We calibrate gyroscopes and inertial measurement units at our customers' own sites, and the hired tables keep letting us down. I want our own two-axis gimbal test turntable, a servo table that turns a unit in azimuth and tips it in pitch at known angles and rates. We need about 40 a year for the crews and two depots. It carries 20 kg, goes ±150° in azimuth and −40° to +80° in pitch, and does 100°/s on both. Units are up to 260 mm wide and 200 mm high, and some are flat and dense, so their weight sits low. I want the true angle within 40 arcsec.

It lives on benches in workshops and hangars, indoors but dusty. Two people carry it, so 45 kg at most. Nothing may swing outside a 700 mm circle or stand above 650 mm. Our bench plates have six M6 threads on a 270 mm circle, and our adapters bolt down with M6 screws on a 40 mm grid. It runs from our existing control box: 48 V servo drives at up to 10 A a phase, plus 24, 12 and 5 V, on leads with M23 round plugs. Pinning is yours. If the power goes, the load must stay put. If a drive runs away, nothing may break. A technician has to be able to get at an angle sensor on site.

A jobbing machine shop will build it. They won't pay for tooling that only serves this job, and their lathe stops at about 260 mm diameter. Aim for €12,000 a table without the control box.

---

**What the load asks of each axis**

The worst unit is dense and flat. Its 20 kg then sits close to the payload plate. I put the plate 100 mm below the pitch axis, so that a 200 mm high unit is balanced on the axis. The flat one hangs 100 mm off it: 20 × 9.81 × 0.1 × sin 80° = 19 N m. The plate and its two cheeks add under 4 N m, so pitch must carry 23 N m all day.

Azimuth is vertical and carries no steady torque, only acceleration. Its bearing does carry tilt: 23 N m from the tipped load, and 61 N m if someone leans on the end of the yoke with 200 N at 305 mm.

**Two arms or one**

A single arm would leave the front open. But 196 N hanging 172 mm from the arm is 34 N m. In an aluminium arm 120 wide, 16 thick and 258 high, that gives a lean of about 635 arcsec. The arm would need over 40 mm of thickness to get down to 40 arcsec, which spends the whole error budget.

So the cradle hangs between two 16 mm uprights on a cross beam. The load is shared and the lean is symmetrical. The beam is 120 × 19 mm. Half the payload, 98 N, acts 101 mm outside the neck's edge and gives about 2 MPa, so stiffness sets the section and strength doesn't. The cheeks stand 292 mm apart, with 2 mm between each cheek and its upright.

**Gearing against direct drive and worm**

A direct-drive motor would have to give 23 N m continuously, sixteen times what an 85 mm frameless motor gives. The price rules that out. A worm is cheap and holds by itself, but 0.02 mm of play on an 80 mm wheel is 100 arcsec, and the load changes flank as it swings past the vertical.

Hollow strain-wave units of size 25 do the job in catalogue ratios.

- **Pitch, 120 to 1.** The reducer is rated 67 N m against 23. The motor turns 2,000 rpm at 100°/s. The ratio also suits the brake: 0.5 N m on the motor shaft holds 60 N m at the cradle. At 50 to 1 it would hold 25, too close to 23.
- **Azimuth, 50 to 1.** The reducer is rated 39 N m and the motor turns 833 rpm. I estimate 2.7 J in the axis at full speed, which means 1.8 kg m² and full speed in about 0.08 s.

The reducer's own crossed-roller bearing takes 258 N m of tilt, so it is the only azimuth bearing. A second one would fight it for the same centre.

**One motor set, built twice**

A boxed servo has a solid shaft and would block the cable route through the azimuth axis. I use a frameless motor in a turned housing, on a hollow steel rotor shaft with a rear bearing and an encoder ring. The same set serves both axes, which halves the number of different motor parts to buy, make and stock. On pitch the set and its brake end 302.3 mm from the middle, and the cover's inner face lies at 303.5. That 1.2 mm is tight for welded sheet, so the cover must be made deeper, for which the 700 mm circle leaves room.

**Measuring the angle where it counts**

Each axis has an optical ring on its output, so reducer wind-up is measured. A ring's pilot has 0.03 mm of play, and so has the seat of the piece that carries it, so the ring can sit 0.03 mm off centre.

On the 75 mm pitch ring that would read as 165 arcsec, and the ring also shifts under load. Two opposite readheads are averaged, which cancels both. The 100 mm azimuth ring has one readhead, where the same shift reads as 124 arcsec. It must be centred with an indicator or corrected in the controller.

The pitch ring sits on the idle side and can't see the payload plate twist between the idle cheek and the unit. With a flat full load tipped to 80°, the idle bearing carries half of load and plate, 111 N, and the plate's middle lies 112.5 mm off the axis. So 111 × 0.1125 × sin 80° = 12.3 N m, and 0.2 from the cheek, twist that stretch. It twists most when the unit stands on a single spot in the middle, 146 mm from the cheek. A plate 11 mm thick would then twist by some 250 arcsec. So the plate is 25 mm thick, with the extra on its underside: 12,500 N mm × 146 mm / (26,000 N/mm² × 543,000 mm⁴) = 0.00013 rad, or 27 arcsec. That costs 1.4 kg.

Dust is kept off the azimuth ring by a labyrinth: the fixed top ring lies with 1 mm of clearance between two turning discs. The readhead is reached through a 68 × 29 mm hatch in the back of the drum.

**Getting cables across ±150°**

A slip ring would carry motor current beside encoder signals, and limited travel doesn't need one. Four robot cables hang in a loop in the drum and rise through a 20 mm tube inside the azimuth drive. They then run along a channel in the beam, where rubber grips end the twist. About 450 mm is free to twist, so 150° is 333° a metre against the 360° the cable allows. At the stop, with the pad squeezed, some 160° makes it 356. That is too close for an estimated length, so the loop must be measured, and lengthened if need be, before release.

Four M23 sockets with 6, 17, 8 and 19 pins sit on a panel at the back, so no plug fits the wrong socket. The brake is fed through the pitch motor's socket.

**When a drive runs away**

Limit switches lie 2° beyond the working range and conduct until they are reached, so a broken wire also stops the drive.

On pitch, 12° remain before the stops touch. I estimate 9.3 J at full speed. Brake and reducer friction give some 85 N m, less 23 of load, so the cradle stops in about 9° plus the brake's closing time. If the drive keeps pushing, a steel arm meets polyurethane blocks at an estimated 280 N m.

Azimuth has no brake. At 156° a steel lug meets a polyurethane pad, with about 2.3 kN. One pad serves both directions.

**Making forty a year**

Castings need patterns, so the structure is 6061 plate, bar and tube, milled and turned, and bolted together.

- The drum is 254 mm across and fits the lathe. The 288 mm base flange doesn't, so it is milled from plate.
- Shafts, stop arm, lug and post are C45 steel.
- Top ring, connector panel, service cover and channel strip are laser-cut 5052 sheet. The covers are laser-cut, formed and welded from the same alloy.
- Pilots centre the main joints. Between neck and beam, and on the payload plate, idle cheek and readhead plate, a dowel sits in a slot that points at the pilot or dowel that locates the piece, so there no distance between two close fits has to match.

Reducers, motors, bearings, brake, encoders, sockets and fasteners are bought.

**Assembly and service**

The azimuth drive is built on its bearing seat and lowered into the drum, followed by flag disc, top ring, neck and beam. The idle upright goes on next, then the cradle, then the drive upright. Shoulder screws locate the uprights from below. With its screws out, either upright slides off along the pitch axis and leaves the other standing. The wired panel goes in while the drum's foot is open, and base flange and covers close the job.

**Check against the brief**

- 20 kg: met by calculation. Pitch needs 23 N m of the rated 67, and the payload plate sees under 2 MPa.
- Travel: met on both axes, with switches 2° beyond.
- 100°/s: both axes are geared for it; speed under full load is to be tested.
- 40 arcsec: to be tested. On azimuth it depends on the ring being centred or corrected. On pitch the payload plate's twist takes up to 27 of the 40, however small the unit's foot. The azimuth bearing's tilt and the yoke's bending under the tipped load come on top and are still to be worked out.
- Units 260 wide, 200 high: met, with 292 mm between the cheeks.
- Swept circle 700 mm: met at 622. Height 650 mm: met without an adapter. The table stands at 547, and a unit 260 mm deep and 200 high reaches 649 as it tips. An adapter over 1.6 mm thick takes it past 650. The buyer must say whether the 200 includes it; if not, the pitch axis must come down.
- 45 kg: estimated at 38.4, to be weighed.
- Bench circle, 40 mm grid, M23 plugs and supply: met, with six holes on 270 mm, M6 threads 40 mm apart, four M23 sockets and wiring for 10 A a phase.
- Load held without power: met on pitch, 60 N m against 23. Azimuth has no brake, but the load stays put there too. On a bench 2° out of level the tipped load turns it with 23 × sin 2° = 0.8 N m. The reducer's friction resists with some 10: the 85 − 60 = 25 N m of pitch, times 50/120. If the power goes at full speed, azimuth first coasts about 15° (2.7 J against 10 N m), and it can be pushed round by hand. Whether that will do has to be asked; if not, azimuth needs a brake too.
- Runaway: not shown. The stop forces are estimates at 100°/s, to be tested, and a runaway motor may turn faster on 48 V. First that speed's forces have to be set against the reducers' momentary limits.
- Angle sensor on site: met for the output sensors. The azimuth one is behind the hatch, with the yoke turned so that the stop lug is out of the way; the pitch ones are under a cover held by eight screws, and the pitch motor's is under the other cover. For the azimuth motor's own readhead a second hatch, 68 × 38 mm, opens the drum's left side behind a cover with two screws. Without it the table would have to come off the bench and the base flange off the drum. Whether a key reaches the readhead's screws past the cables has to be tried before release.
- Dust: to be tested. The azimuth ring has its labyrinth, the pitch output ring only its cover, which needs a seal if dust gets in.
- Lathe and tooling: the drum fits at 254 mm. There are no moulds, patterns, press tools or tapping jigs: the holes are tapped on the mill right after drilling, for some more machine time.
- €12,000: not costed, and to be priced before release. The shared motor set, catalogue ratios and absence of moulds and patterns serve it.

The weak spots are the single azimuth readhead, the cable twist close to its limit, the 1.2 mm behind the brake, and the stop forces of a runaway above 100°/s, which are still unknown.

design.py (build123d, millimetres) builds the pieces and their assembly, and ends with product, the parts list, where each made piece names the folder of its shop programs. Its other words: bodies: what moves as one, the first standing still; joins: how the copies of a body hold; joints: a tree, each at 0 in the pose drawn; flexible: thin and springy; couples: gears, screws, belts and cables; cables: drawn only; order: each copy with the way it comes from, and how far; show: about six seconds of the product at work; stands: false if it is held, hung or bolted down; mounted: what a wall, door or bench holds; carries: the load of its use; yearly: how many are made in a year; spec: the ratings, loads, sizes and flows of such a product; drives: what moves each axis; tools: tool points with their payload; unit: two parts of one bought reducer or screw. Part 1 of 3:

FILE: design.py
"""Dual-axis gimbal test turntable: azimuth +-150 deg, pitch -40 to +80 deg, 20 kg payload."""
import math
from functools import cache
from typing import NamedTuple

from build123d import *


# ---------------------------------------------------------------- fits and fasteners
FIT = 0.03  # play of a pilot, off the shaft
BOND = 0.05  # play of a bonded seat
DRUM_PLAY, CHEEK_PLAY = 0.25, 0.15  # of the drum's two large pilots, and of drive flange and trunnion in the cheeks' milled recesses
DOWEL_PLAY, DOWEL_FLOAT = 0.02, 2  # of a dowel across its slot and along it; the slot points at the pilot or dowel that locates the piece
K5 = 0.01  # interference of a ground journal in its bearing
RUN_OUT, RUN_OUT_DEPTH = 1.5, 0.25  # groove for the grinding wheel at a journal's shoulder
LEAD = 0.5  # lead-in chamfer
BREAK = 0.3  # broken edge
THREAD_PITCH = {2.5: 0.45, 3: 0.5, 4: 0.7, 5: 0.8, 6: 1}  # ISO 261 coarse
CLEARANCE = {2.5: 2.9, 3: 3.4, 4: 4.5, 5: 5.5, 6: 6.6}  # ISO 273 medium
COUNTERBORE = {3: 6, 4: 8, 5: 9.5, 6: 11}
COUNTERSINK = 2.24  # head of ISO 10642, in diameters
CAP_HEAD = {3: (5.5, 2.5), 4: (7, 3), 5: (8.5, 4), 6: (10, 5)}  # ISO 4762: head, key
BUTTON_HEAD = {2.5: (4.7, 1.4, 1.5), 3: (5.7, 1.65, 2), 4: (7.6, 2.2, 2.5)}  # ISO 7380: head, height, key
WASHER = (3.2, 7, 0.5)  # ISO 7089 M3: bore, outside, thickness
HEX_HEAD, EARTH_NUT = (5.5, 2), (7, 3.2)  # ISO 4017 M3 and ISO 4032 M4: across flats, height

# ---------------------------------------------------------------- axes
AXIS_Z = 485  # pitch axis above the bench
AZIMUTH_RANGE, AZIMUTH_LIMITS, AZIMUTH_RATIO = (-150, 150), (-152, 152), 50
PITCH_RANGE, PITCH_LIMITS, PITCH_RATIO = (-40, 80), (-42, 82), 120
PITCH_STOPS = (-54, 94)  # from a limit switch at full speed, brake and reducer friction halt the loaded cradle within 11 degrees

# ---------------------------------------------------------------- bought units
REDUCER_D, REDUCER_FLANGE, REDUCER_PCD, REDUCER_SCREWS = 115, 9, 102, 12  # hollow strain wave unit, size 25
REDUCER_BODY, REDUCER_DEPTH, REDUCER_BORE, REDUCER_SHAFT = 90, 27.5, 29, 35
OUTPUT_D, OUTPUT_Z, OUTPUT_PCD, OUTPUT_PROUD = 76, 21, 57, 3
INPUT_D, INPUT_END, INPUT_PCD = 42, 33.5, 35.5
STATOR_D, STATOR_BORE, STACK, WINDING, STATOR_RIM, SLOTS = 85, 63, 13, 5.5, 2.2, 18  # frameless motor 85 x 13
ROTOR_BORE, ROTOR_OVER, AIR_GAP, POLES = 51, 2, 0.6, 20
PHASE_R, PHASE_L, PHASE_ANGLES = 36.5, 15, (-20, 0, 20)
REAR_BORE, REAR_D, REAR_B, REAR_BALL, REAR_BALLS = 50, 65, 7, 3.75, 28  # 61810-2RZ, on the rotor
IDLE_BORE, IDLE_D, IDLE_B, IDLE_BALL, IDLE_BALLS = 35, 62, 14, 7.9, 11  # 6007-2RS
BRAKE_D, BRAKE_L, BRAKE_PCD, BRAKE_DISC, BRAKE_ARMATURE, BRAKE_GAP = 46, 25, 40, 4, 2.5, 0.1
BRAKE_BORE, BRAKE_HUB, BRAKE_HUB_L, BRAKE_SLEEVE, BRAKE_LEAD_Z, BRAKE_LEAD_END = 6, 10.5, 8, 5, 12, 38
DUST_RING_BORE, DUST_RING_D, DUST_RING_H = 45.6, 49, 9
AXIS_RING, PITCH_RING, MOTOR_RING, RING_H = (100, 80, 90), (75, 55, 65), (52, 28, 40), 10  # optical rings: outside, bore, screw circle
HEAD_DEPTH, HEAD_L, HEAD_H, HEAD_GAP = 15, 34, 12, 0.8  # readhead, and its ride height
HEAD_SCREWS, HEAD_PLUG_X, HEAD_PLUG, HEAD_PLUG_OUT = [(11, -11), (11, 11)], 3.5, (3.6, 9, 8), 4
HEAD_DROP = (HEAD_H - RING_H) / 2
NUT_THREAD, NUT_PITCH, NUT_D, NUT_H = 25, 1.5, 38, 9  # KMK 5
HUB_KEY, HUB_KEY_SEAT, BRAKE_KEY, BRAKE_KEY_SEAT = (8, 7, 25), 4, (2, 2, 8), 1.2  # DIN 6885 A, and depth in the shaft
SHOULDER_D, SHOULDER_HEAD, SHOULDER_HEAD_H, SHOULDER_THREAD, FITTED_L = 8, 13, 5.5, 11, 16  # ISO 7379 shoulder screw
STANDOFF, LIMIT_STANDOFF, STANDOFF_FLATS, STANDOFF_STUD = 12, 35, 5.5, 6
MAGNET_D, MAGNET_H, MAGNET_STRIP = 5, 3, 4
SOCKET_D, SOCKET_FLAT, SOCKET_FLANGE, SOCKET_FRONT, SOCKET_BACK, SOCKET_CUP, SOCKET_INSIDE = 23, 10.8, 27, 13, 8.5, 5, 19  # M23 x 1, with a flat against turning
POWER_PLUG, FEEDBACK_PLUG, BRAKE_PLUG = (15.8, 15, 8.5), (19.9, 7.6, 4.8), (5.9, 7.6, 4.8)  # JST VH and PH headers
LIMIT_PLUG, PLUG_OUT = (11.9, 6, 4.5), 2
THICK, SLIM, HEAD_LEAD, CABLE_NIP = 7.5, 4.5, 3.5, 0.5  # cables; clips and grips are so much smaller
CLIP_W, CLIP_T, CLIP_LEG = 10, 1.2, 8
EARTH_T, EARTH_END = 0.8, (18.3, 0, 2)

# ---------------------------------------------------------------- pedestal
FLANGE_D, FLANGE_T, FLANGE_EDGE, BENCH_PCD = 288, 20, 1, 270
RECESS_D, RECESS, SPIGOT = 232, 3.5, 3  # the drum's pilot
FLOOR_Z = FLANGE_T - RECESS
DRUM_D, DRUM_H, TOP_RING_T, TOP_RING_PCD = 254, 175, 2, 236
DRUM_BORE, DRUM_MOUTH, RIB_BORE, RIB_Z, RIB_H, DRUM_PCD = 226, 229, 202, 108, 13, 242
DRUM_LAND, DRUM_LAND_H = 228, 4  # the bearing seat's pilot, too short for it to wedge in
DRUM_TOP = FLANGE_T + DRUM_H
PANEL_Y, PANEL_Z, PANEL_W, PANEL_H, PANEL_T, PANEL_R = 115, 66, 106, 96, 2, 3  # at the back of the drum
WINDOW_W, WINDOW_H, WINDOW_R = 88, 82, 6
PANEL_SCREWS = [(x, y) for x in (-48.5, 48.5) for y in (-42, 0, 42)]
SOCKET_PITCH, SOCKET_PLAY = 52, 0.1  # 26 for fingers between the coupling nuts
SOCKET_KINDS = {"Azimuth motor": 6, "Azimuth signal": 17, "Pitch motor": 8, "Pitch signal": 19}  # pins: each plug fits one socket only
SOCKET_SPOTS = [(i * SOCKET_PITCH / 2, j * SOCKET_PITCH / 2) for j in (-1, 1) for i in (-1, 1)]  # a row for each axis
HATCH_Y, HATCH_Z, HATCH_W, HATCH_H, HATCH_R = 119, 149.5, 68, 29, 4  # above the panel, for the azimuth limit board and readhead
SERVICE_Z, SERVICE_H, SERVICE_COVER_H = 28, 38, 46  # a second hatch at the left, for the azimuth motor's readhead

# ---------------------------------------------------------------- azimuth joint: the reducer's own sealed bearing carries the yoke
SEAT_Z, SEAT_T, SEAT_PCD = FLANGE_T + RIB_Z + RIB_H, 13, 215
BRACKET_W, BRACKET_L, BRACKET_T, BRACKET_R, BRACKET_SLOT, BRACKET_SCREWS = 14.5, 55, 8, 4.5, 5, [(10.5, -22.5), (10.5, 22.5)]  # under each axis readhead
FLAG_D, FLAG_T, FLAG_RECESS, FLAG_PLAY, NECK_PILOT, LABYRINTH = 222, 12, 6, 0.1, 60, 1
FLAG_Z = DRUM_TOP - LABYRINTH - FLAG_T
SHAFT_Z, SHAFT_BORE, SHAFT_FLOOR, SHAFT_PCD, SHAFT_WAIST = SEAT_Z - REDUCER_FLANGE + OUTPUT_Z, 70, 6.5, 85, 79.5
SHAFT_H, SHAFT_RING = FLAG_Z + FLAG_RECESS - SHAFT_Z, SEAT_Z + SEAT_T + BRACKET_T + HEAD_DROP + RING_H - SHAFT_Z
AXIS_RING_PILOT, AXIS_RING_TURN = 4, 7.5
OUTPUT_LIP, OUTPUT_RELIEF_D, OUTPUT_RELIEF = 2.5, 42, 2  # pilot on the reducer's output, and room for its input shaft
TUBE_D, TUBE_BORE, TUBE_L, TUBE_COLLAR, TUBE_COLLAR_T = 23, 20, 106, 29, 2
AZIMUTH_TRACK, BACK = 100, 90  # the limit switches' distance from the axis; the angle of board, readhead and stop lug
HEAD_WAY, HEAD_WAY_Y, LIMIT_WAY, LIMIT_WAY_R, WAY_EDGE = 11, 34, 14, 96, 1
CARRIER_W, CARRIER_H, CARRIER_T, CARRIER_SCREW, CARRIER_PLAY, LEDGE_OUT, LEDGE_T = 86, 36, 3, 39, 0.5, 9, 8

# ---------------------------------------------------------------- yoke
NECK_Z = FLAG_Z + FLAG_T
NECK_D, NECK_T, NECK_HUB, NECK_HUB_H, NECK_BORE = 200, 7, 148, 4, 46
BEAM_Z, BEAM_T, WIDTH, BULGE_D, BEAM_PCD = 208, 19, 120, 141, 125
NECK_H, BEAM_TOP = BEAM_Z - NECK_Z, BEAM_Z + BEAM_T
STRIP_L, STRIP_W, STRIP_T, STRIP_R, STRIP_PLAY = 247, 30, 1.5, 3, 0.2
STRIP_SCREWS = [(75 * (k - 1.5), y) for y in (-12, 12) for k in range(4)]
CHANNEL_L, CHANNEL_W, CHANNEL_FLOOR, CABLE_SLOT = 410, 18, 5.5, 56
ARM_X, ARM_T = 164, 16
ARM_FACE, ARM_DROP = ARM_X + ARM_T, AXIS_Z - BEAM_TOP
ARM_SCREWS, ARM_FITTED, FITTED_SINK = (-18, 18), (-42, 42), 6
GUSSET, GUSSET_LAND, GUSSET_SCREW, GUSSET_SEAT, GUSSET_ROWS = 40, 3, 31, 5, (-48, -16, 16, 48)
COVER_T, COVER_LEG, COVER_POD, COVER_KNEE, COVER_SLOPE, COVER_BEND = 1.5, 65, 141, 180, 30, 3  # from the upright's inner face and the beam's underside
COVER_CHIN = COVER_KNEE + (COVER_POD - COVER_LEG) * math.tan(math.radians(COVER_SLOPE))
COVER_CROWN, COVER_PLAY, COVER_HOLE = AXIS_Z - BEAM_Z + 0.6, 0.1, 5
COVER_SCREWS = [39 + 73 * k for k in range(4)]
BEAM_L, BEAM_END = 2 * (ARM_X + COVER_LEG - COVER_T - 1), WIDTH - 1.2  # its ends clear the welded covers

# ---------------------------------------------------------------- cradle
CHEEK_X, CHEEK_T, CHEEK_DROP = 146, 16, 100
PLATE_L, PLATE_T, PLATE_CORNER, PLATE_HOLE, GRID = 2 * (CHEEK_X + CHEEK_T), 25, 1, 16, 40  # so thick that a full load on a small foot twists it by 27 arcsec at most
PLATE_SCREWS, PLATE_DOWELS = (-48, -16, 16, 48), (-32, 32)
DRIVE_PCD, TRUNNION_PCD = 105, 55
LABEL_W, LABEL_H, LABEL_T = 80, 50, 0.2

# ---------------------------------------------------------------- motor set of both axes, from the reducer's seat to the rear
HOUSING_L, HOUSING_POCKET, HOUSING_WAIST, HOUSING_GRIP, STATOR_Z = 60, 29, 82.6, 21, 37
SHIELD_T, SHIELD_SPIGOT, SHIELD_BORE, SHIELD_FLOAT = 8, 2, 60, 0.5
SHIELD_FACE, REAR_Z = HOUSING_L + SHIELD_T, HOUSING_L - SHIELD_SPIGOT
ROTOR_SHAFT_BORE, ROTOR_COLLAR, ROTOR_GRIP, RING_PILOT, SPACER_D = 25, 55, 12, 3, 52.6
ROTOR_COLLAR_Z, MOTOR_RING_Z = STATOR_Z + STACK + ROTOR_OVER, SHIELD_FACE + HEAD_DROP
MOTOR_HEAD, THERMISTOR_ANGLE = 270, 40
STUB_PLUG, STUB_COLLAR, STUB_COLLAR_T, STUB_L = 10, 27.5, 3, 24
BRAKE_PLATE_T, BRAKE_PLATE_D, BRAKE_PLATE_BORE, BRAKE_ARM, BRAKE_ARM_PCD, BRAKE_TURN = 4.8, 49, 13, 12, 94, 120
STUB_Z, BRAKE_Z = MOTOR_RING_Z + RING_PILOT, SHIELD_FACE + STANDOFF + BRAKE_PLATE_T

# ---------------------------------------------------------------- pitch joint, outward from the yoke's middle
DRIVE_D, DRIVE_T, DRIVE_HUB, DRIVE_GRIP, DRIVE_DOWEL_PCD = 114, 8, 82, 6.5, 96
DRIVE_X = CHEEK_X + CHEEK_T - DRIVE_T
DRIVE_L = ARM_FACE + REDUCER_FLANGE - OUTPUT_Z - DRIVE_X
TRUNNION_D, TRUNNION_T, TRUNNION_SINK, TRUNNION_BORE, TRUNNION_SHOULDER, TRUNNION_HEX, TRUNNION_CORNERS = 70, 7.5, 2, 14, 42, 30, 33
TRUNNION_X = CHEEK_X + CHEEK_T - TRUNNION_SINK
IDLE_X, IDLE_FLOAT, IDLE_FLOOR, IDLE_HOUSING_T, IDLE_LIP, IDLE_GRIP = 174, 0.5, 11, 41, 56, 6.5
CAP_D, CAP_T, CAP_PILOT, CAP_PCD = 84, 3, 2, 73
IDLE_SPIGOT = ARM_FACE - IDLE_X + IDLE_FLOAT + CAP_PILOT
STOP_X, STOP_NOSE, STOP_NOSE_L, STOP_T, STOP_PLAY = IDLE_X + IDLE_B, 43.5, 5, 24, 0.2
HEAD_PLATE_X, HEAD_PLATE_T, HEAD_PLATE_BORE = ARM_FACE + IDLE_HOUSING_T, 8, 48
HEAD_PLATE_SCREWS, HEAD_PLATE_DOWELS = [(35, -19), (42, 0), (35, 19)], [(33, -8), (33, 8)]
PITCH_HEADS, PITCH_TRACK = (90, 270), 35  # the mean of two opposite readheads is blind to the ring's shift under load
HALL_GAP = 3.4  # from a limit board to the face that carries its magnets
HUB_X, HUB_BORE, HUB_NOSE, HUB_D, HUB_STEP = STOP_X + STOP_NOSE_L + STOP_T + STOP_PLAY, 26, 40, 92, 2.5
HUB_RING = HEAD_PLATE_X + HEAD_PLATE_T + BRACKET_T + HEAD_DROP + RING_H - HUB_X
HUB_L, HUB_KEY_Z, HUB_KEYWAY = HEAD_PLATE_X + HEAD_PLATE_T + LIMIT_STANDOFF - HALL_GAP - HUB_X, 20, 16.3
TRUNNION_L, THREAD_L, UNDERCUT_D, UNDERCUT = HUB_X + HUB_L + NUT_H + 2 - TRUNNION_X, 12, 22.7, 3.15

# ---------------------------------------------------------------- stops
# Azimuth: lug and pad touch at +-156 degrees. Full speed (2.7 J) with the drive pushing puts 2.3 kN on the pad and squeezes it 6 of its 17.
POST_R, POST_FOOT, POST_FOOT_T, POST_SINK, POST_D, POST_L = 82, 36, 7, 4, 14, 30
PAD_D, PAD_BORE, PAD_H = 48, 13.5, 22
LUG_D, LUG_L, LUG_SINK, LUG_FLOOR = 20, 25.5, 3.5, 8
# Pitch: full speed (9.3 J) gives 160 N m coasting and 280 with the drive pushing, which the reducer bears; that is 6.6 kN on a buffer, and 9 of its 30.
STOP_HUB, STOP_R, STOP_TIP, STOP_FLARE, STOP_SETBACK, STOP_FILLET = 50, 55, 51, 36, 8, 5.5  # the arm's faces lie so far behind two radii, which flare so much from its middle
STOP_TURN, BUFFER_TURN = 180 + sum(PITCH_STOPS) / 2, 180 - (PITCH_STOPS[1] - PITCH_STOPS[0]) / 2 - STOP_FLARE
BUFFER_W, BUFFER_L, BUFFER_H, BUFFER_R, BUFFER_PIN_Y, BUFFER_HOLE, BUFFER_PIN_SINK = 22, 30, 26, 42, 7, 4.8, 8

# ---------------------------------------------------------------- boards and harness
BOARD_T, BOARD_R, BOARD_HOLE = 1.6, 3, 3.2
LIMIT_W, LIMIT_H, LIMIT_SCREWS = 36, 24, [(-14, 8), (14, 8)]
LIMIT_ROW, LIMIT_SPREAD, HOME_ROW, HALL_REACH = -6, 10, 1, 1  # the limit switches stand either side of the header; each opens so far past the strip's end
JUNCTION_W, JUNCTION_H, JUNCTION_SCREWS = 70, 44, [(x, y) for x in (-31, 31) for y in (-18, 18)]
FEEDBACK_X, POWER_X, BRAKE_X = -15.5, 6, 21.5  # headers along both long edges of the junction board
POWER_PITCH, POWER_PINS, POWER_PIN_HOLE, PH_PITCH = 3.96, 13.4, 1.7, 2  # JST VH: its pins lie so far behind its mouth; JST PH
POWER_WAYS, FEEDBACK_WAYS = ("U", "V", "W", "PE"), ("+5V", "0V", "MA+", "MA-", "SLO+", "SLO-", "SCREEN", "TH1", "TH2")  # along the board's x
LANES, TUBE_LANE, LANE_Z = {THICK: 3.2, SLIM: -4.7}, 4, 5.5  # each leg's two cables: across the beam, along it in the tube, above the channel's floor
GRIP_T, GRIP_PROUD, GRIP_SLIT, GRIP_X = 5, 0.4, 1.5, (30, 40)
SEAT_CLIPS, SEAT_EARTH = {THICK: 76, SLIM: 84.5}, (12, 68)  # under the bearing seat
ARM_BOARD, ARM_CLIPS, ARM_EARTH = 120, {THICK: 205, SLIM: 193}, (80, 48)  # below the pitch axis, and across

UP, DOWN = (Align.CENTER, Align.CENTER, Align.MIN), (Align.CENTER, Align.CENTER, Align.MAX)
FLIP = Rot(180, 0, 0)


# ================================================================ patterns and features
class Holes(NamedTuple):
    """Like holes. Each place lies on a hole's mouth, with z pointing out of it."""
    kind: str
    size: float
    places: list
    depth: float
    sink: float = 0


def polar(r, angle):
    return r * math.cos(math.radians(angle)), r * math.sin(math.radians(angle))


def circle(pcd, count, start=0):
    return [polar(pcd / 2, start + 360 * k / count) for k in range(count)]


def on_top(z, points):
    return [Pos(x, y, z) for x, y in points]


def under(z, points):
    return [Pos(x, y, z) * FLIP for x, y in points]


def carried(place, points):
    """Where the points of a piece at that place fall on the face that carries it."""
    return [tuple((place * Pos(x, y)).position)[:2] for x, y in points]


def counterbored(m, places, depth, sink=None):
    return Holes("counterbored", m, places, depth, sink or m + 0.5)


def core_depth(holes):
    """The tapping drill goes three pitches past a blind thread."""
    return holes.depth + 3 * THREAD_PITCH[holes.size]


def drill(*patterns):
    """Cuts the holes into the part that is being built."""
    for h in patterns:
        with Locations(*h.places):
            d = CLEARANCE[h.size] if h.kind in ("clearance", "counterbored", "countersunk") else h.size
            Cylinder(d / 2, h.depth, align=DOWN, mode=Mode.SUBTRACT)
            if h.kind == "tapped":
                Cylinder((d - THREAD_PITCH[d]) / 2, core_depth(h), align=DOWN, mode=Mode.SUBTRACT)
            if h.kind == "counterbored":
                Cylinder(COUNTERBORE[h.size] / 2, h.sink, align=DOWN, mode=Mode.SUBTRACT)
            if h.kind == "countersunk":
                Cone(d / 2, COUNTERSINK * h.size / 2, (COUNTERSINK * h.size - d) / 2, align=DOWN, mode=Mode.SUBTRACT)
            if h.kind in ("reamed", "reamed through"):
                Cone(d / 2, d / 2 + BREAK, BREAK, align=DOWN, mode=Mode.SUBTRACT)


def dowel_slot(width):
    with BuildSketch() as outline:
        SlotCenterToCenter(DOWEL_FLOAT, width)
    return outline.sketch


def mill_slots(slots):
    """Cuts slots for dowels into the part that is being built, each along the x of its place and with a lead-in."""
    width = slots.size + DOWEL_PLAY
    for place in slots.places:
        extrude(place * dowel_slot(width), -slots.depth, mode=Mode.SUBTRACT)
        loft([place * dowel_slot(width + 2 * BREAK), place * Pos(0, 0, -BREAK) * dowel_slot(width)], ruled=True, mode=Mode.SUBTRACT)


def bevelled(section):
    """The outline (radius, z) of a section whose corners are (diameter, z) or (diameter, z, chamfer)."""
    corners, outline = [Vector(c[0] / 2, c[1]) for c in section], []
    for k, (c, here) in enumerate(zip(section, corners)):
        sides = (corners[k - 1], corners[(k + 1) % len(corners)])
        outline += [here + (side - here).normalized() * c[2] for side in sides] if len(c) > 2 else [here]
    return [(p.X, p.Y) for p in outline]


def half_section(section):
    with BuildSketch(Plane.XZ) as sketch:
        with BuildLine():
            Polyline(bevelled(section), close=True)
        make_face()
    return sketch.sketch


def sleeve(bore, d, length, edge=BREAK):
    return [(bore, 0, edge), (d, 0, edge), (d, length, edge), (bore, length, edge)]


def run_out(d, z):
    """The groove in a journal that rises from its shoulder at z."""
    return [(d - 2 * RUN_OUT_DEPTH, z), (d + 1, z), (d + 1, z + RUN_OUT), (d - 2 * RUN_OUT_DEPTH, z + RUN_OUT)]


def round_top(width, drop):
    """A plate with a half-round head about the origin and its foot at x = drop."""
    with BuildSketch() as sketch:
        Circle(width / 2)
        Rectangle(drop, width, align=(Align.MIN, Align.CENTER))
    return sketch.sketch


def hexagon(z, flats, turn=0):
    with BuildSketch(Plane.XY.offset(z)) as sketch:
        RegularPolygon(flats / 2, 6, major_radius=False, rotation=turn)
    return sketch.sketch


def magnet_arc(track, board, turns):
    """Radius, start and end of the strip that covers both limit switches until it has made one of these turns."""
    r, aside = math.hypot(track, LIMIT_SPREAD), math.degrees(math.atan(LIMIT_SPREAD / track))
    beyond = aside - math.degrees(HALL_REACH / r)
    return r, board - beyond - max(turns), board + beyond - min(turns)


AZIMUTH_ARC, PITCH_ARC = magnet_arc(AZIMUTH_TRACK, BACK, AZIMUTH_LIMITS), magnet_arc(PITCH_TRACK, 0, [-turn for turn in PITCH_LIMITS])
MAGNET_SLOT = MAGNET_STRIP + 0.2


def magnet_slot(arc, z):
    r, start, end = arc
    with BuildSketch(Plane.XY.offset(z)) as slot:
        with BuildLine() as middle:
            CenterArc((0, 0), r, start, end - start)
        SlotArc(middle.edge(), MAGNET_SLOT)
    return slot.sketch


def home_spot(track, board):
    return [polar(track - LIMIT_ROW + HOME_ROW, board)]


def head_place(ring, angle, z):
    return Rot(0, 0, angle) * Pos(ring[0] / 2 + HEAD_GAP, 0, z)


def limit_place(track, angle, z):
    return Rot(0, 0, angle - 90) * Pos(0, track - LIMIT_ROW, z)


def clip_leg(cable_d):
    """From the middle of a cable to its clip's screw."""
    return (cable_d - CABLE_NIP) / 2 + CLIP_LEG


def way_x(ways, pitch, name):
    """From a header's middle to one of its ways."""
    return pitch * (ways.index(name) - (len(ways) - 1) / 2)


# ================================================================ pedestal
BENCH_HOLES = counterbored(6, on_top(FLANGE_T, circle(BENCH_PCD, 6)), FLANGE_T)
JACKING_THREADS = Holes("tapped through", 6, on_top(FLANGE_T, circle(BENCH_PCD, 6, 30)), FLANGE_T)
DRUM_CIRCLE = circle(DRUM_PCD, 8, 22.5)
FLANGE_DRUM_HOLES = counterbored(6, under(0, DRUM_CIRCLE), FLANGE_T)


@cache
def make_base_flange():
    with BuildPart() as flange:
        revolve(half_section([(0, 0), (FLANGE_D, 0, LEAD), (FLANGE_D, FLANGE_T, FLANGE_EDGE), (RECESS_D, FLANGE_T, LEAD), (RECESS_D, FLOOR_Z), (0, FLOOR_Z)]))
        drill(BENCH_HOLES, JACKING_THREADS, FLANGE_DRUM_HOLES)
    return flange.part


LAND_Z = RIB_Z + RIB_H + DRUM_LAND_H
DRUM_SECTION = [(DRUM_BORE, -SPIGOT, LEAD), (RECESS_D - DRUM_PLAY, -SPIGOT, LEAD), (RECESS_D - DRUM_PLAY, 0), (DRUM_D, 0, BREAK), (DRUM_D, DRUM_H, BREAK), (DRUM_MOUTH, DRUM_H, LEAD),
                (DRUM_MOUTH, LAND_Z + 2), (DRUM_LAND, LAND_Z), (DRUM_LAND, RIB_Z + RIB_H), (RIB_BORE, RIB_Z + RIB_H, LEAD), (RIB_BORE, RIB_Z, 1), (DRUM_BORE, RIB_Z)]
BACKWARD = Location(Plane((0, 0, 0), x_dir=(-1, 0, 0), z_dir=(0, 1, 0)))
PANEL_FACE, HATCH_FACE = Pos(0, PANEL_Y, PANEL_Z) * BACKWARD, Pos(0, HATCH_Y, HATCH_Z) * BACKWARD
SERVICE_FACE = Rot(0, 0, 90) * Pos(0, HATCH_Y, SERVICE_Z) * BACKWARD
HATCH_FLAT, SERVICE_FLAT, CARRIER_SCREWS = CARRIER_H + 2 * CARRIER_PLAY, SERVICE_COVER_H + 2 * CARRIER_PLAY, [(-CARRIER_SCREW, 0), (CARRIER_SCREW, 0)]
TOP_RING_CIRCLE, SEAT_CIRCLE = circle(TOP_RING_PCD, 10), circle(SEAT_PCD, 8, 22.5)
DRUM_FOOT_THREADS = Holes("tapped", 6, under(0, DRUM_CIRCLE), 13.5)
DRUM_TOP_THREADS = Holes("tapped", 3, on_top(DRUM_H, TOP_RING_CIRCLE), 7)
DRUM_RIB_THREADS = Holes("tapped through", 5, on_top(RIB_Z + RIB_H, SEAT_CIRCLE), RIB_H)
DRUM_PANEL_THREADS = Holes("tapped", 3, [PANEL_FACE * p for p in on_top(0, PANEL_SCREWS)], 7)
DRUM_HATCH_THREADS = Holes("tapped", 3, [face * p for face in (HATCH_FACE, SERVICE_FACE) for p in on_top(0, CARRIER_SCREWS)], 6)


@cache
def make_drum():
    with BuildPart() as drum:
        revolve(half_section(DRUM_SECTION))
        with BuildSketch(Plane(PANEL_FACE)):  # flat for the connector panel
            Rectangle(DRUM_D, PANEL_H + 1)
        extrude(amount=DRUM_D / 2 - PANEL_Y + 1, mode=Mode.SUBTRACT)
        with BuildSketch(Plane(PANEL_FACE)):
            RectangleRounded(WINDOW_W, WINDOW_H, WINDOW_R)
        extrude(amount=RIB_BORE / 2 - PANEL_Y, mode=Mode.SUBTRACT)
        for face, flat, height in ((HATCH_FACE, HATCH_FLAT, HATCH_H), (SERVICE_FACE, SERVICE_FLAT, SERVICE_H)):
            with BuildSketch(Plane(face)):  # flat and hatch for the limit carrier, and for the service cover
                Rectangle(DRUM_D, flat)
            extrude(amount=DRUM_D / 2 - HATCH_Y + 1, mode=Mode.SUBTRACT)
            with BuildSketch(Plane(face)):
                RectangleRounded(HATCH_W, height, HATCH_R)
            extrude(amount=RIB_BORE / 2 - HATCH_Y, mode=Mode.SUBTRACT)
        drill(DRUM_FOOT_THREADS, DRUM_TOP_THREADS, DRUM_RIB_THREADS, DRUM_PANEL_THREADS, DRUM_HATCH_THREADS)
    return drum.part


TOP_RING_HOLES = Holes("clearance", 3, on_top(TOP_RING_T, TOP_RING_CIRCLE), TOP_RING_T)


@cache
def make_top_ring():
    with BuildPart() as ring:
        with BuildSketch():
            Circle(DRUM_D / 2)
            Circle(NECK_HUB / 2 + LABYRINTH, mode=Mode.SUBTRACT)
        extrude(amount=TOP_RING_T)
        drill(TOP_RING_HOLES)
    return ring.part


PANEL_HOLES = Holes("clearance", 3, on_top(PANEL_T, PANEL_SCREWS), PANEL_T)
PANEL_EARTH_HOLE = Holes("clearance", 4, on_top(PANEL_T, [(0, 0)]), PANEL_T)


@cache
def make_connector_panel():  # bare on the inside, where the sockets' flanges and the earth terminals lie
    with BuildPart() as panel:
        with BuildSketch():
            RectangleRounded(PANEL_W, PANEL_H, PANEL_R)
            with Locations(*SOCKET_SPOTS):
                Circle(SOCKET_D / 2 + SOCKET_PLAY, mode=Mode.SUBTRACT)
            with Locations(*[(x + SOCKET_FLAT + SOCKET_PLAY, y) for x, y in SOCKET_SPOTS]):  # the flats that keep the shells from turning
                Rectangle(2, SOCKET_D, align=(Align.MIN, Align.CENTER))
        extrude(amount=PANEL_T)
        drill(PANEL_HOLES, PANEL_EARTH_HOLE)
    return panel.part


AZIMUTH_LIMIT = limit_place(AZIMUTH_TRACK, BACK, FLAG_Z - HALL_GAP - BOARD_T)
LEDGE_Y = AZIMUTH_LIMIT.position.Z - FLANGE_T - HATCH_Z
CARRIER_HOLES = Holes("clearance", 3, on_top(CARRIER_T, CARRIER_SCREWS), CARRIER_T)
CARRIER_THREADS = Holes("tapped through", 3, [Pos(x, LEDGE_Y, y - HATCH_Y) * Rot(-90, 0, 0) for x, y in carried(AZIMUTH_LIMIT, LIMIT_SCREWS)], LEDGE_T)


def ledge_outline():
    with BuildSketch() as outline:
        with Locations((0, LEDGE_Y - LEDGE_T / 2)):
            Rectangle(LIMIT_W, LEDGE_T)
    return outline.sketch


@cache
def make_limit_carrier():  # shuts the hatch, and takes the azimuth limit board out with it
    with BuildPart() as carrier:
        with BuildSketch():
            RectangleRounded(CARRIER_W, CARRIER_H, PANEL_R)
        extrude(amount=CARRIER_T)
        extrude(ledge_outline(), -LEDGE_OUT)
        drill(CARRIER_HOLES, CARRIER_THREADS)
    return carrier.part


@cache
def make_service_cover():  # shuts the hatch to the azimuth motor's readhead
    with BuildPart() as cover:
        with BuildSketch():
            RectangleRounded(CARRIER_W, SERVICE_COVER_H, PANEL_R)
        extrude(amount=CARRIER_T)
        drill(CARRIER_HOLES)
    return cover.part


# ================================================================ azimuth joint
SEAT_SECTION = sleeve(REDUCER_BODY, DRUM_LAND - DRUM_PLAY, SEAT_T, LEAD)
REDUCER_CIRCLE, OUTPUT_CIRCLE, INPUT_CIRCLE = circle(REDUCER_PCD, REDUCER_SCREWS), circle(OUTPUT_PCD, 12), circle(INPUT_PCD, 6)
SEAT_BRACKET, POST_SPOT = head_place(AXIS_RING, BACK, SEAT_T), [polar(POST_R, BACK + 180)]
SEAT_HOLES = counterbored(5, on_top(SEAT_T, SEAT_CIRCLE), SEAT_T, 6.5)
SEAT_JACKING_THREADS = Holes("tapped through", 5, on_top(SEAT_T, circle(SEAT_PCD, 2)), SEAT_T)
SEAT_POST_SEAT = Holes("flat", POST_FOOT, on_top(SEAT_T, POST_SPOT), POST_SINK)
SEAT_POST_HOLE = Holes("clearance", 6, under(0, POST_SPOT), SEAT_T - POST_SINK)
SEAT_BRACKET_THREADS = Holes("tapped through", 3, on_top(SEAT_T, carried(SEAT_BRACKET, BRACKET_SCREWS)), SEAT_T)
SEAT_HEAD_WAY = Holes("drilled", HEAD_WAY, on_top(SEAT_T, carried(SEAT_BRACKET, [(HEAD_PLUG_X, HEAD_WAY_Y)])), SEAT_T)
SEAT_LIMIT_WAY = Holes("drilled", LIMIT_WAY, on_top(SEAT_T, [polar(LIMIT_WAY_R, BACK)]), SEAT_T)
SEAT_REDUCER_THREADS = Holes("tapped through", 4, under(0, REDUCER_CIRCLE), SEAT_T)
SEAT_CLIP_SCREWS = {d: [Rot(0, 0, side) * Pos(SEAT_CLIPS[d] - s * clip_leg(d), 0, 0) * FLIP * Rot(0, 0, 90 * s) for side in (0, 180)] for d, s in ((THICK, 1), (SLIM, -1))}
SEAT_FITTING_THREADS = Holes("tapped through", 4, [*under(0, [SEAT_EARTH]), *SEAT_CLIP_SCREWS[THICK], *SEAT_CLIP_SCREWS[SLIM]], SEAT_T)


def bored(d, low, high, edge=LEAD):
    """A bore with a lead-in at both ends."""
    return [(0, low), (d + 2 * edge, low), (d, low + edge), (d, high - edge), (d + 2 * edge, high), (0, high)]


@cache
def make_bearing_seat():
    with BuildPart() as seat:
        revolve(half_section(SEAT_SECTION))
        drill(SEAT_HOLES, SEAT_JACKING_THREADS, SEAT_POST_SEAT, SEAT_POST_HOLE, SEAT_BRACKET_THREADS, SEAT_HEAD_WAY, SEAT_LIMIT_WAY, SEAT_REDUCER_THREADS, SEAT_FITTING_THREADS)
        mouths = [e for e in seat.edges().filter_by(GeomType.CIRCLE) if round(2 * e.radius, 3) in (HEAD_WAY, LIMIT_WAY)]
        chamfer(mouths, WAY_EDGE)
    return seat.part


SHAFT_SECTION = [(TUBE_D + BOND, OUTPUT_RELIEF, BREAK), (OUTPUT_RELIEF_D, OUTPUT_RELIEF), (OUTPUT_RELIEF_D, 0, BREAK), (OUTPUT_D + FIT, 0), (OUTPUT_D + FIT, -OUTPUT_LIP, BREAK),
                 (SHAFT_WAIST, -OUTPUT_LIP, LEAD), (SHAFT_WAIST, SHAFT_RING - AXIS_RING_PILOT - 1), (AXIS_RING[1] - FIT, SHAFT_RING - AXIS_RING_PILOT), (AXIS_RING[1] - FIT, SHAFT_RING),
                 (AXIS_RING[0] - FLAG_PLAY, SHAFT_RING, BREAK), (AXIS_RING[0] - FLAG_PLAY, SHAFT_H, LEAD), (SHAFT_BORE, SHAFT_H, LEAD), (SHAFT_BORE, SHAFT_FLOOR), (TUBE_D + BOND, SHAFT_FLOOR, LEAD)]
SHAFT_CIRCLE, SHAFT_DOWEL = circle(SHAFT_PCD, 8), [polar(SHAFT_PCD / 2, 22.5)]
SHAFT_OUTPUT_HOLES = Holes("clearance", 4, on_top(SHAFT_FLOOR, OUTPUT_CIRCLE), SHAFT_FLOOR)
SHAFT_RING_THREADS = Holes("tapped", 3, under(SHAFT_RING, circle(AXIS_RING[2], 6, AXIS_RING_TURN)), 6.5)
SHAFT_NECK_THREADS = Holes("tapped", 5, on_top(SHAFT_H, SHAFT_CIRCLE), 8.5)
SHAFT_DOWEL_HOLE = Holes("reamed", 5, on_top(SHAFT_H, SHAFT_DOWEL), 6.5)


@cache
def make_output_shaft():  # held by the reducer's output alone
    with BuildPart() as shaft:
        revolve(half_section(SHAFT_SECTION))
        drill(SHAFT_OUTPUT_HOLES, SHAFT_RING_THREADS, SHAFT_NECK_THREADS, SHAFT_DOWEL_HOLE)
    return shaft.part


TUBE_SECTION = [(TUBE_BORE, -TUBE_L, 1), (TUBE_D, -TUBE_L), (TUBE_D, 0), (TUBE_COLLAR, 0, BREAK), (TUBE_COLLAR, TUBE_COLLAR_T, BREAK), (TUBE_BORE, TUBE_COLLAR_T, 1)]


@cache
def make_cable_tube():  # keeps the cables off the spinning rotor shaft
    with BuildPart() as tube:
        revolve(half_section(TUBE_SECTION))
    return tube.part


FLAG_SECTION = [(NECK_PILOT, FLAG_RECESS, LEAD), (AXIS_RING[0], FLAG_RECESS), (AXIS_RING[0], 0, LEAD), (FLAG_D, 0, LEAD), (FLAG_D, FLAG_T, LEAD), (NECK_PILOT, FLAG_T, LEAD)]
FLAG_HOLES = Holes("clearance", 5, under(FLAG_RECESS, SHAFT_CIRCLE), FLAG_T - FLAG_RECESS)
FLAG_DOWEL_HOLE = Holes("reamed through", 5, under(FLAG_RECESS, SHAFT_DOWEL), FLAG_T - FLAG_RECESS)
FLAG_LUG_SEAT = Holes("flat", LUG_D, under(0, [polar(POST_R, BACK)]), LUG_SINK)
FLAG_LUG_THREAD = Holes("tapped through", 6, under(LUG_SINK, [polar(POST_R, BACK)]), FLAG_T - LUG_SINK)
FLAG_POCKET = Holes("flat", MAGNET_D + 0.1, under(0, home_spot(AZIMUTH_TRACK, BACK)), MAGNET_H)


@cache
def make_flag_disc():  # carries the azimuth magnets and the stop lug, and roofs the encoder
    with BuildPart() as disc:
        revolve(half_section(FLAG_SECTION))
        extrude(magnet_slot(AZIMUTH_ARC, 0), MAGNET_H, dir=(0, 0, 1), mode=Mode.SUBTRACT)
        drill(FLAG_HOLES, FLAG_DOWEL_HOLE, FLAG_LUG_SEAT, FLAG_LUG_THREAD, FLAG_POCKET)
    return disc.part


NECK_SECTION = [(NECK_BORE, -SPIGOT, 1), (NECK_PILOT - FIT, -SPIGOT, LEAD), (NECK_PILOT - FIT, 0), (NECK_HUB, 0, LEAD), (NECK_HUB, NECK_HUB_H), (NECK_D, NECK_HUB_H, LEAD),
                (NECK_D, NECK_HUB_H + NECK_T, LEAD), (BULGE_D, NECK_HUB_H + NECK_T), (BULGE_D, NECK_H, BREAK), (NECK_PILOT - FIT, NECK_H),
                (NECK_PILOT - FIT, NECK_H + SPIGOT, LEAD), (NECK_BORE, NECK_H + SPIGOT, 1)]
BEAM_CIRCLE, BEAM_DOWEL = circle(BEAM_PCD, 6, 30), Rot(0, 0, 120) * Pos(BEAM_PCD / 2, 0)
NECK_HOLES = counterbored(5, on_top(NECK_H, SHAFT_CIRCLE), NECK_H, 7)
NECK_THREADS = Holes("tapped through", 5, on_top(NECK_H, BEAM_CIRCLE), NECK_H)
NECK_BEAM_DOWEL_HOLE = Holes("reamed", 5, [BEAM_DOWEL * Pos(0, 0, NECK_H)], 7)
NECK_SHAFT_DOWEL_HOLE = Holes("reamed", 5, under(0, SHAFT_DOWEL), 6.5)


@cache
def make_neck():
    with BuildPart() as neck:
        revolve(half_section(NECK_SECTION))
        drill(NECK_HOLES, NECK_THREADS, NECK_BEAM_DOWEL_HOLE, NECK_SHAFT_DOWEL_HOLE)
    return neck.part


# ================================================================ motor set
HOUSING_SECTION = [(REDUCER_BODY, 0, LEAD), (REDUCER_D, 0, LEAD), (REDUCER_D, HOUSING_L, LEAD), (STATOR_D + BOND, HOUSING_L, LEAD), (STATOR_D + BOND, STATOR_Z),
                   (HOUSING_WAIST, STATOR_Z), (HOUSING_WAIST, HOUSING_POCKET, LEAD), (REDUCER_BODY, HOUSING_POCKET)]
SHIELD_CIRCLE = circle(REDUCER_PCD, 4, 45)
HOUSING_HOLES = counterbored(4, on_top(HOUSING_L, REDUCER_CIRCLE), HOUSING_L, HOUSING_L - HOUSING_GRIP)
HOUSING_THREADS = Holes("tapped", 4, on_top(HOUSING_L, SHIELD_CIRCLE), 10)


@cache
def make_motor_housing():  # its long pilot on the reducer guides the stator before it reaches the rotor's magnets
    with BuildPart() as housing:
        revolve(half_section(HOUSING_SECTION))
        drill(HOUSING_HOLES, HOUSING_THREADS)
    return housing.part


ROTOR_SECTION = [(INPUT_D + FIT, HOUSING_POCKET, LEAD), (ROTOR_BORE - FIT, HOUSING_POCKET, LEAD), (ROTOR_BORE - FIT, ROTOR_COLLAR_Z), (ROTOR_COLLAR, ROTOR_COLLAR_Z, BREAK),
                 (ROTOR_COLLAR, REAR_Z, BREAK), (REAR_BORE + K5, REAR_Z), (REAR_BORE + K5, MOTOR_RING_Z, LEAD), (MOTOR_RING[1] - FIT, MOTOR_RING_Z), (MOTOR_RING[1] - FIT, STUB_Z, BREAK),
                 (ROTOR_SHAFT_BORE, STUB_Z, BREAK), (ROTOR_SHAFT_BORE, INPUT_END, BREAK), (INPUT_D + FIT, INPUT_END)]
ROTOR_HOLES = counterbored(3, on_top(MOTOR_RING_Z, INPUT_CIRCLE), MOTOR_RING_Z - INPUT_END, MOTOR_RING_Z - INPUT_END - ROTOR_GRIP)
ROTOR_RING_THREADS = Holes("tapped", 3, on_top(MOTOR_RING_Z, circle(MOTOR_RING[2], 6, 30)), 6.5)


@cache
def make_rotor_shaft():
    with BuildPart() as shaft:
        revolve(half_section(ROTOR_SECTION))
        revolve(half_section(run_out(REAR_BORE, REAR_Z)), mode=Mode.SUBTRACT)
        drill(ROTOR_HOLES, ROTOR_RING_THREADS)
    return shaft.part


SPACER_SECTION = sleeve(REAR_BORE + 0.1, SPACER_D, MOTOR_RING_Z - REAR_Z - REAR_B)


@cache
def make_rotor_spacer():  # between the bearing's inner ring and the encoder ring
    with BuildPart() as spacer:
        revolve(half_section(SPACER_SECTION))
    return spacer.part


SHIELD_POCKET = REAR_B + SHIELD_FLOAT - SHIELD_SPIGOT
SHIELD_SECTION = [(REAR_D, -SHIELD_SPIGOT, LEAD), (STATOR_D + BOND - FIT, -SHIELD_SPIGOT, LEAD), (STATOR_D + BOND - FIT, 0), (REDUCER_D, 0, LEAD), (REDUCER_D, SHIELD_T, LEAD),
                  (SHIELD_BORE, SHIELD_T, BREAK), (SHIELD_BORE, SHIELD_POCKET, BREAK), (REAR_D, SHIELD_POCKET)]
SHIELD_HEAD, BRAKE_ARMS, BRAKE_CIRCLE = head_place(MOTOR_RING, MOTOR_HEAD, SHIELD_T), circle(BRAKE_ARM_PCD, 3, 90), circle(BRAKE_PCD, 3, 90)
SHIELD_HOLES = counterbored(4, on_top(SHIELD_T, SHIELD_CIRCLE), SHIELD_T)
SHIELD_HEAD_THREADS = Holes("tapped through", 3, on_top(SHIELD_T, carried(SHIELD_HEAD, HEAD_SCREWS)), SHIELD_T + SHIELD_SPIGOT)
SHIELD_BRAKE_THREADS = Holes("tapped through", 3, on_top(SHIELD_T, BRAKE_ARMS), SHIELD_T)
SHIELD_LEAD_WAYS = Holes("drilled", 4.5, on_top(SHIELD_T, [polar(PHASE_R, a) for a in (*PHASE_ANGLES, THERMISTOR_ANGLE)]), SHIELD_T + SHIELD_SPIGOT)


@cache
def make_end_shield():
    with BuildPart() as shield:
        revolve(half_section(SHIELD_SECTION))
        drill(SHIELD_HOLES, SHIELD_HEAD_THREADS, SHIELD_BRAKE_THREADS, SHIELD_LEAD_WAYS)
    return shield.part


STUB_SECTION = [(0, -STUB_PLUG), (ROTOR_SHAFT_BORE - FIT, -STUB_PLUG, LEAD), (ROTOR_SHAFT_BORE - FIT, 0), (STUB_COLLAR, 0), (STUB_COLLAR, STUB_COLLAR_T, BREAK),
                (BRAKE_BORE - FIT, STUB_COLLAR_T), (BRAKE_BORE - FIT, STUB_L, LEAD), (0, STUB_L)]
STUB_KEY_Z = BRAKE_Z + BRAKE_HUB_L / 2 - STUB_Z
STUB_KEYWAY = Pos(0, BRAKE_BORE / 2 - BRAKE_KEY_SEAT, STUB_KEY_Z) * Location(Plane((0, 0, 0), x_dir=(0, 0, 1), z_dir=(0, 1, 0)))


@cache
def make_brake_stub():  # bonded into the rotor shaft, where a press fit would swell the bearing's journal
    with BuildPart() as stub:
        revolve(half_section(STUB_SECTION))
        with BuildSketch(Plane(STUB_KEYWAY)):
            SlotOverall(BRAKE_KEY[2], BRAKE_KEY[0])
        extrude(amount=BRAKE_KEY[1], mode=Mode.SUBTRACT)
    return stub.part


BRAKE_PLATE_HOLES = Holes("clearance", 3, on_top(BRAKE_PLATE_T, BRAKE_ARMS), BRAKE_PLATE_T)
BRAKE_PLATE_THREADS = Holes("tapped through", 3, on_top(BRAKE_PLATE_T, BRAKE_CIRCLE), BRAKE_PLATE_T)


def brake_plate_outline():
    with BuildSketch() as outline:
        Circle(BRAKE_PLATE_D / 2)
        with PolarLocations(BRAKE_ARM_PCD / 4, 3, 90):
            SlotCenterToCenter(BRAKE_ARM_PCD / 2, BRAKE_ARM)
        fillet([v for v in outline.vertices() if abs(math.hypot(v.X, v.Y) - BRAKE_PLATE_D / 2) < 0.01 and min(abs(v.X * y - v.Y * x) for x, y in circle(2, 3, 90)) < BRAKE_ARM / 2 + 0.01], 3)
        Circle(BRAKE_PLATE_BORE / 2, mode=Mode.SUBTRACT)
    return outline.sketch


@cache
def make_brake_plate():  # the ground steel face that the brake's disc rubs on
    with BuildPart() as plate:
        extrude(brake_plate_outline(), BRAKE_PLATE_T)
        drill(BRAKE_PLATE_HOLES, BRAKE_PLATE_THREADS)
    return plate.part


# ================================================================ yoke
ARM_MIDDLE = ARM_X + ARM_T / 2
BEAM_HOLES = counterbored(5, on_top(BEAM_T, BEAM_CIRCLE), BEAM_T)
BEAM_STRIP_THREADS = Holes("tapped", 2.5, on_top(BEAM_T - STRIP_T, STRIP_SCREWS), 5.5)
BEAM_GUSSET_THREADS = Holes("tapped", 4, on_top(BEAM_T, [(s * (ARM_X - GUSSET_SCREW), y) for s in (1, -1) for y in GUSSET_ROWS]), 8.5)
BEAM_ARM_HOLES = counterbored(6, under(0, [(s * ARM_MIDDLE, y) for s in (1, -1) for y in ARM_SCREWS]), BEAM_T)
BEAM_FITTED_WELLS = Holes("flat", SHOULDER_HEAD + 1, under(0, [(s * ARM_MIDDLE, y) for s in (1, -1) for y in ARM_FITTED]), FITTED_SINK)
BEAM_FITTED_HOLES = BEAM_FITTED_WELLS._replace(kind="reamed through", size=SHOULDER_D, depth=BEAM_T)  # with these screws out, an upright slides off along the pitch axis
BEAM_NECK_DOWEL_SLOT = Holes("slotted", 5, [BEAM_DOWEL * FLIP], 7)  # the pilot centres the beam, and the dowel only clocks it


def beam_outline():
    with BuildSketch() as outline:
        side = [(BEAM_L / 2, BEAM_END / 2), (ARM_FACE, WIDTH / 2), (-ARM_FACE, WIDTH / 2), (-BEAM_L / 2, BEAM_END / 2)]
        Polygon(*side, *[(-x, -y) for x, y in side], align=None)
        Circle(BULGE_D / 2)
        fillet([v for v in outline.vertices() if abs(v.X) < BULGE_D / 2], 12)  # the cutter's radius
    return outline.sketch


@cache
def make_cross_beam():
    with BuildPart() as beam:
        extrude(beam_outline(), BEAM_T)
        with BuildSketch(Plane.XY.offset(BEAM_T)):  # the strip lies flush
            RectangleRounded(STRIP_L + 2 * STRIP_PLAY, STRIP_W + 2 * STRIP_PLAY, STRIP_R + STRIP_PLAY)
        extrude(amount=-STRIP_T, mode=Mode.SUBTRACT)
        with BuildSketch(Plane.XY.offset(CHANNEL_FLOOR)):  # cable channel into both legs
            SlotOverall(CHANNEL_L, CHANNEL_W)
        extrude(amount=BEAM_T, mode=Mode.SUBTRACT)
        with BuildSketch():
            SlotOverall(CABLE_SLOT, CHANNEL_W)
        extrude(amount=BEAM_T, mode=Mode.SUBTRACT)
        revolve(half_section([(0, 0), (NECK_PILOT + 2 * LEAD, 0), (NECK_PILOT, LEAD), (NECK_PILOT, RECESS), (0, RECESS)]), mode=Mode.SUBTRACT)  # pilot of the neck
        drill(BEAM_HOLES, BEAM_STRIP_THREADS, BEAM_GUSSET_THREADS, BEAM_ARM_HOLES, BEAM_FITTED_WELLS, BEAM_FITTED_HOLES)
        mill_slots(BEAM_NECK_DOWEL_SLOT)
    return beam.part


STRIP_HOLES = Holes("clearance", 2.5, on_top(STRIP_T, STRIP_SCREWS), STRIP_T)


@cache
def make_channel_strip():
    with BuildPart() as strip:
        with BuildSketch():
            RectangleRounded(STRIP_L, STRIP_W, STRIP_R)
        extrude(amount=STRIP_T)
        drill(STRIP_HOLES)
    return strip.part


GRIP_H = BEAM_T - STRIP_T - CHANNEL_FLOOR + GRIP_PROUD

@cache
def make_cable_grip():  # the strip squeezes it round a leg's two cables, so that their twist ends here
    with BuildPart() as grip:
        with BuildSketch():
            Rectangle(CHANNEL_W, GRIP_H, align=(Align.CENTER, Align.MIN))
            for d, lane in LANES.items():
                with Locations((lane, LANE_Z)):
                    Circle((d - CABLE_NIP) / 2, mode=Mode.SUBTRACT)
                    Rectangle(GRIP_SLIT, GRIP_H, align=(Align.CENTER, Align.MIN), mode=Mode.SUBTRACT)
        extrude(amount=GRIP_T)
    return grip.part


GUSSET_OUTLINE = [(0, 0), (0, GUSSET), (-GUSSET_LAND, GUSSET), (-GUSSET, GUSSET_LAND), (-GUSSET, 0)]
GUSSET_MOUTH = GUSSET + GUSSET_LAND - GUSSET_SCREW + COUNTERBORE[4] / 2  # where a counterbore first meets the slope
GUSSET_BEAM_HOLES = counterbored(4, on_top(GUSSET_MOUTH, [(-GUSSET_SCREW, y) for y in GUSSET_ROWS]), GUSSET_MOUTH, GUSSET_MOUTH - GUSSET_SEAT)
GUSSET_ARM_HOLES = GUSSET_BEAM_HOLES._replace(places=[Pos(-GUSSET_MOUTH, y, GUSSET_SCREW) * Rot(0, -90, 0) for y in GUSSET_ROWS])


@cache
def make_gusset():
    with BuildPart() as gusset:
        with BuildSketch(Plane.XZ):
            Polygon(*GUSSET_OUTLINE, align=None)
        extrude(amount=WIDTH / 2, both=True)
        drill(GUSSET_BEAM_HOLES, GUSSET_ARM_HOLES)
    return gusset.part


def on_foot(x, z, rows):
    return [Pos(x, y, z) * Rot(0, 90, 0) for y in rows]


ARM_JUNCTION = Pos(ARM_BOARD, 0, ARM_T + STANDOFF) * Rot(0, 0, 90)
ARM_CLIP_SCREWS = {d: Pos(ARM_CLIPS[d], LANES[d] + s * clip_leg(d), ARM_T) * Rot(0, 0, 90 - 90 * s) for d, s in ((THICK, 1), (SLIM, -1))}
ARM_REDUCER_THREADS = Holes("tapped", 4, on_top(ARM_T, REDUCER_CIRCLE), 11.5)
ARM_BOARD_THREADS = Holes("tapped", 3, on_top(ARM_T, carried(ARM_JUNCTION, JUNCTION_SCREWS)), 7)
ARM_FITTING_THREADS = Holes("tapped", 4, [*on_top(ARM_T, [ARM_EARTH]), *ARM_CLIP_SCREWS.values()], 9)
ARM_GUSSET_THREADS = Holes("tapped", 4, under(0, [(ARM_DROP - GUSSET_SCREW, y) for y in GUSSET_ROWS]), 8.5)
ARM_FOOT_THREADS = Holes("tapped", 6, on_foot(ARM_DROP, ARM_T / 2, ARM_SCREWS + ARM_FITTED), 16)
ARM_FITTED_HOLES = Holes("reamed", SHOULDER_D, on_foot(ARM_DROP, ARM_T / 2, ARM_FITTED), 4)
ARM_COVER_THREADS = [Holes("tapped", 4, [Pos(AXIS_Z - BEAM_Z - z, s * WIDTH / 2, ARM_T / 2) * Rot(-90 * s, 0, 0) for z in COVER_SCREWS], 8) for s in (-1, 1)]


@cache
def make_upright():  # about the pitch axis: x points down, z outward
    with BuildPart() as upright:
        extrude(round_top(WIDTH, ARM_DROP), ARM_T)
        revolve(half_section(bored(REDUCER_BODY, 0, ARM_T)), mode=Mode.SUBTRACT)  # H7
        drill(ARM_REDUCER_THREADS, ARM_BOARD_THREADS, ARM_FITTING_THREADS, ARM_GUSSET_THREADS, ARM_FOOT_THREADS, ARM_FITTED_HOLES, *ARM_COVER_THREADS)
    return upright.part


COVER_TOP = COVER_CROWN + WIDTH / 2 + COVER_T
COVER_HOLES = [Holes("drilled", COVER_HOLE, [Pos(ARM_T / 2, s * (WIDTH / 2 + COVER_T), z) * Rot(-90 * s, 0, 0) for z in COVER_SCREWS], COVER_T) for s in (-1, 1)]


def cover_side(inset=0, top=COVER_TOP + 1):
    """The cover seen from the front: leg, sloping underside and pod, inset from the outer face."""
    rise = inset * math.tan(math.radians(45 - COVER_SLOPE / 2))
    with BuildSketch() as side:
        Polygon((0, 0), (COVER_LEG - inset, 0), (COVER_LEG - inset, COVER_KNEE + rise), (COVER_POD - inset, COVER_CHIN + rise), (COVER_POD - inset, top), (0, top), align=None)
        fillet(side.vertices().sort_by_distance((COVER_LEG, COVER_KNEE))[0], COVER_BEND + inset)
        fillet(side.vertices().sort_by_distance((COVER_POD, COVER_CHIN))[0], COVER_BEND + COVER_T - inset)
    return side.sketch


def cover_arch(width):
    return Pos(0, COVER_CROWN) * Rot(0, 0, -90) * round_top(width, COVER_CROWN)


@cache
def make_cover_shell():  # its edges are broken with the brush when the welded cover is polished
    with BuildPart() as shell:
        extrude(Plane.YZ * (cover_arch(WIDTH + 2 * COVER_T) - cover_arch(WIDTH)), COVER_POD, dir=(1, 0, 0))
        extrude(Plane.XZ * cover_side(), WIDTH, both=True, mode=Mode.INTERSECT)
        walls, mouth, feet = shell.faces().sort_by(Axis.Y), shell.faces().sort_by(Axis.X)[0], shell.faces().group_by(Axis.Z)[0]
        crown = shell.faces().filter_by(GeomType.CYLINDER).sort_by(SortBy.AREA)[-1]
        outside = (walls[0].edges() + crown.edges() + walls[-1].edges()) - crown.edges().filter_by(Axis.X)
        chamfer(outside + [e for face in (mouth, *feet) for e in face.edges() if e.length > 2 * COVER_T and e not in outside], BREAK)
        drill(*COVER_HOLES)
    return shell.part


@cache
def make_cover_end():  # TIG welded into the shell along both edges and dressed
    with BuildPart() as end:
        extrude(Plane.XZ * (cover_side() - cover_side(COVER_T)), WIDTH, both=True)
        extrude(Plane.YZ * cover_arch(WIDTH - 2 * COVER_PLAY), COVER_POD + 1, dir=(1, 0, 0), mode=Mode.INTERSECT)
        chamfer(end.edges().filter_by(Axis.Y).group_by(Axis.Z)[0], BREAK)  # the foot, its only free edge
    return end.part


# ================================================================ cradle and pitch joint
CHEEK_MIDDLE = CHEEK_X + CHEEK_T / 2
PAYLOAD_THREADS = Holes("tapped", 6, on_top(PLATE_T, [(GRID * (i - 2.5), GRID * (j - 1)) for j in range(3) for i in range(6)]), 15)
PLATE_HOLES = counterbored(5, under(0, [(s * CHEEK_MIDDLE, y) for s in (1, -1) for y in PLATE_SCREWS]), PLATE_T)
PLATE_DOWEL_HOLES = Holes("reamed", 5, on_top(PLATE_T, [(s * CHEEK_MIDDLE, PLATE_DOWELS[0]) for s in (1, -1)]), 7)  # for each cheek's front dowel
PLATE_DOWEL_SLOTS = Holes("slotted", 5, [Pos(s * CHEEK_MIDDLE, PLATE_DOWELS[1], PLATE_T) * Rot(0, 0, 90) for s in (1, -1)], 7)  # for its rear one
PLATE_CENTRE_HOLE = Holes("reamed through", PLATE_HOLE, on_top(PLATE_T, [(0, 0)]), PLATE_T)
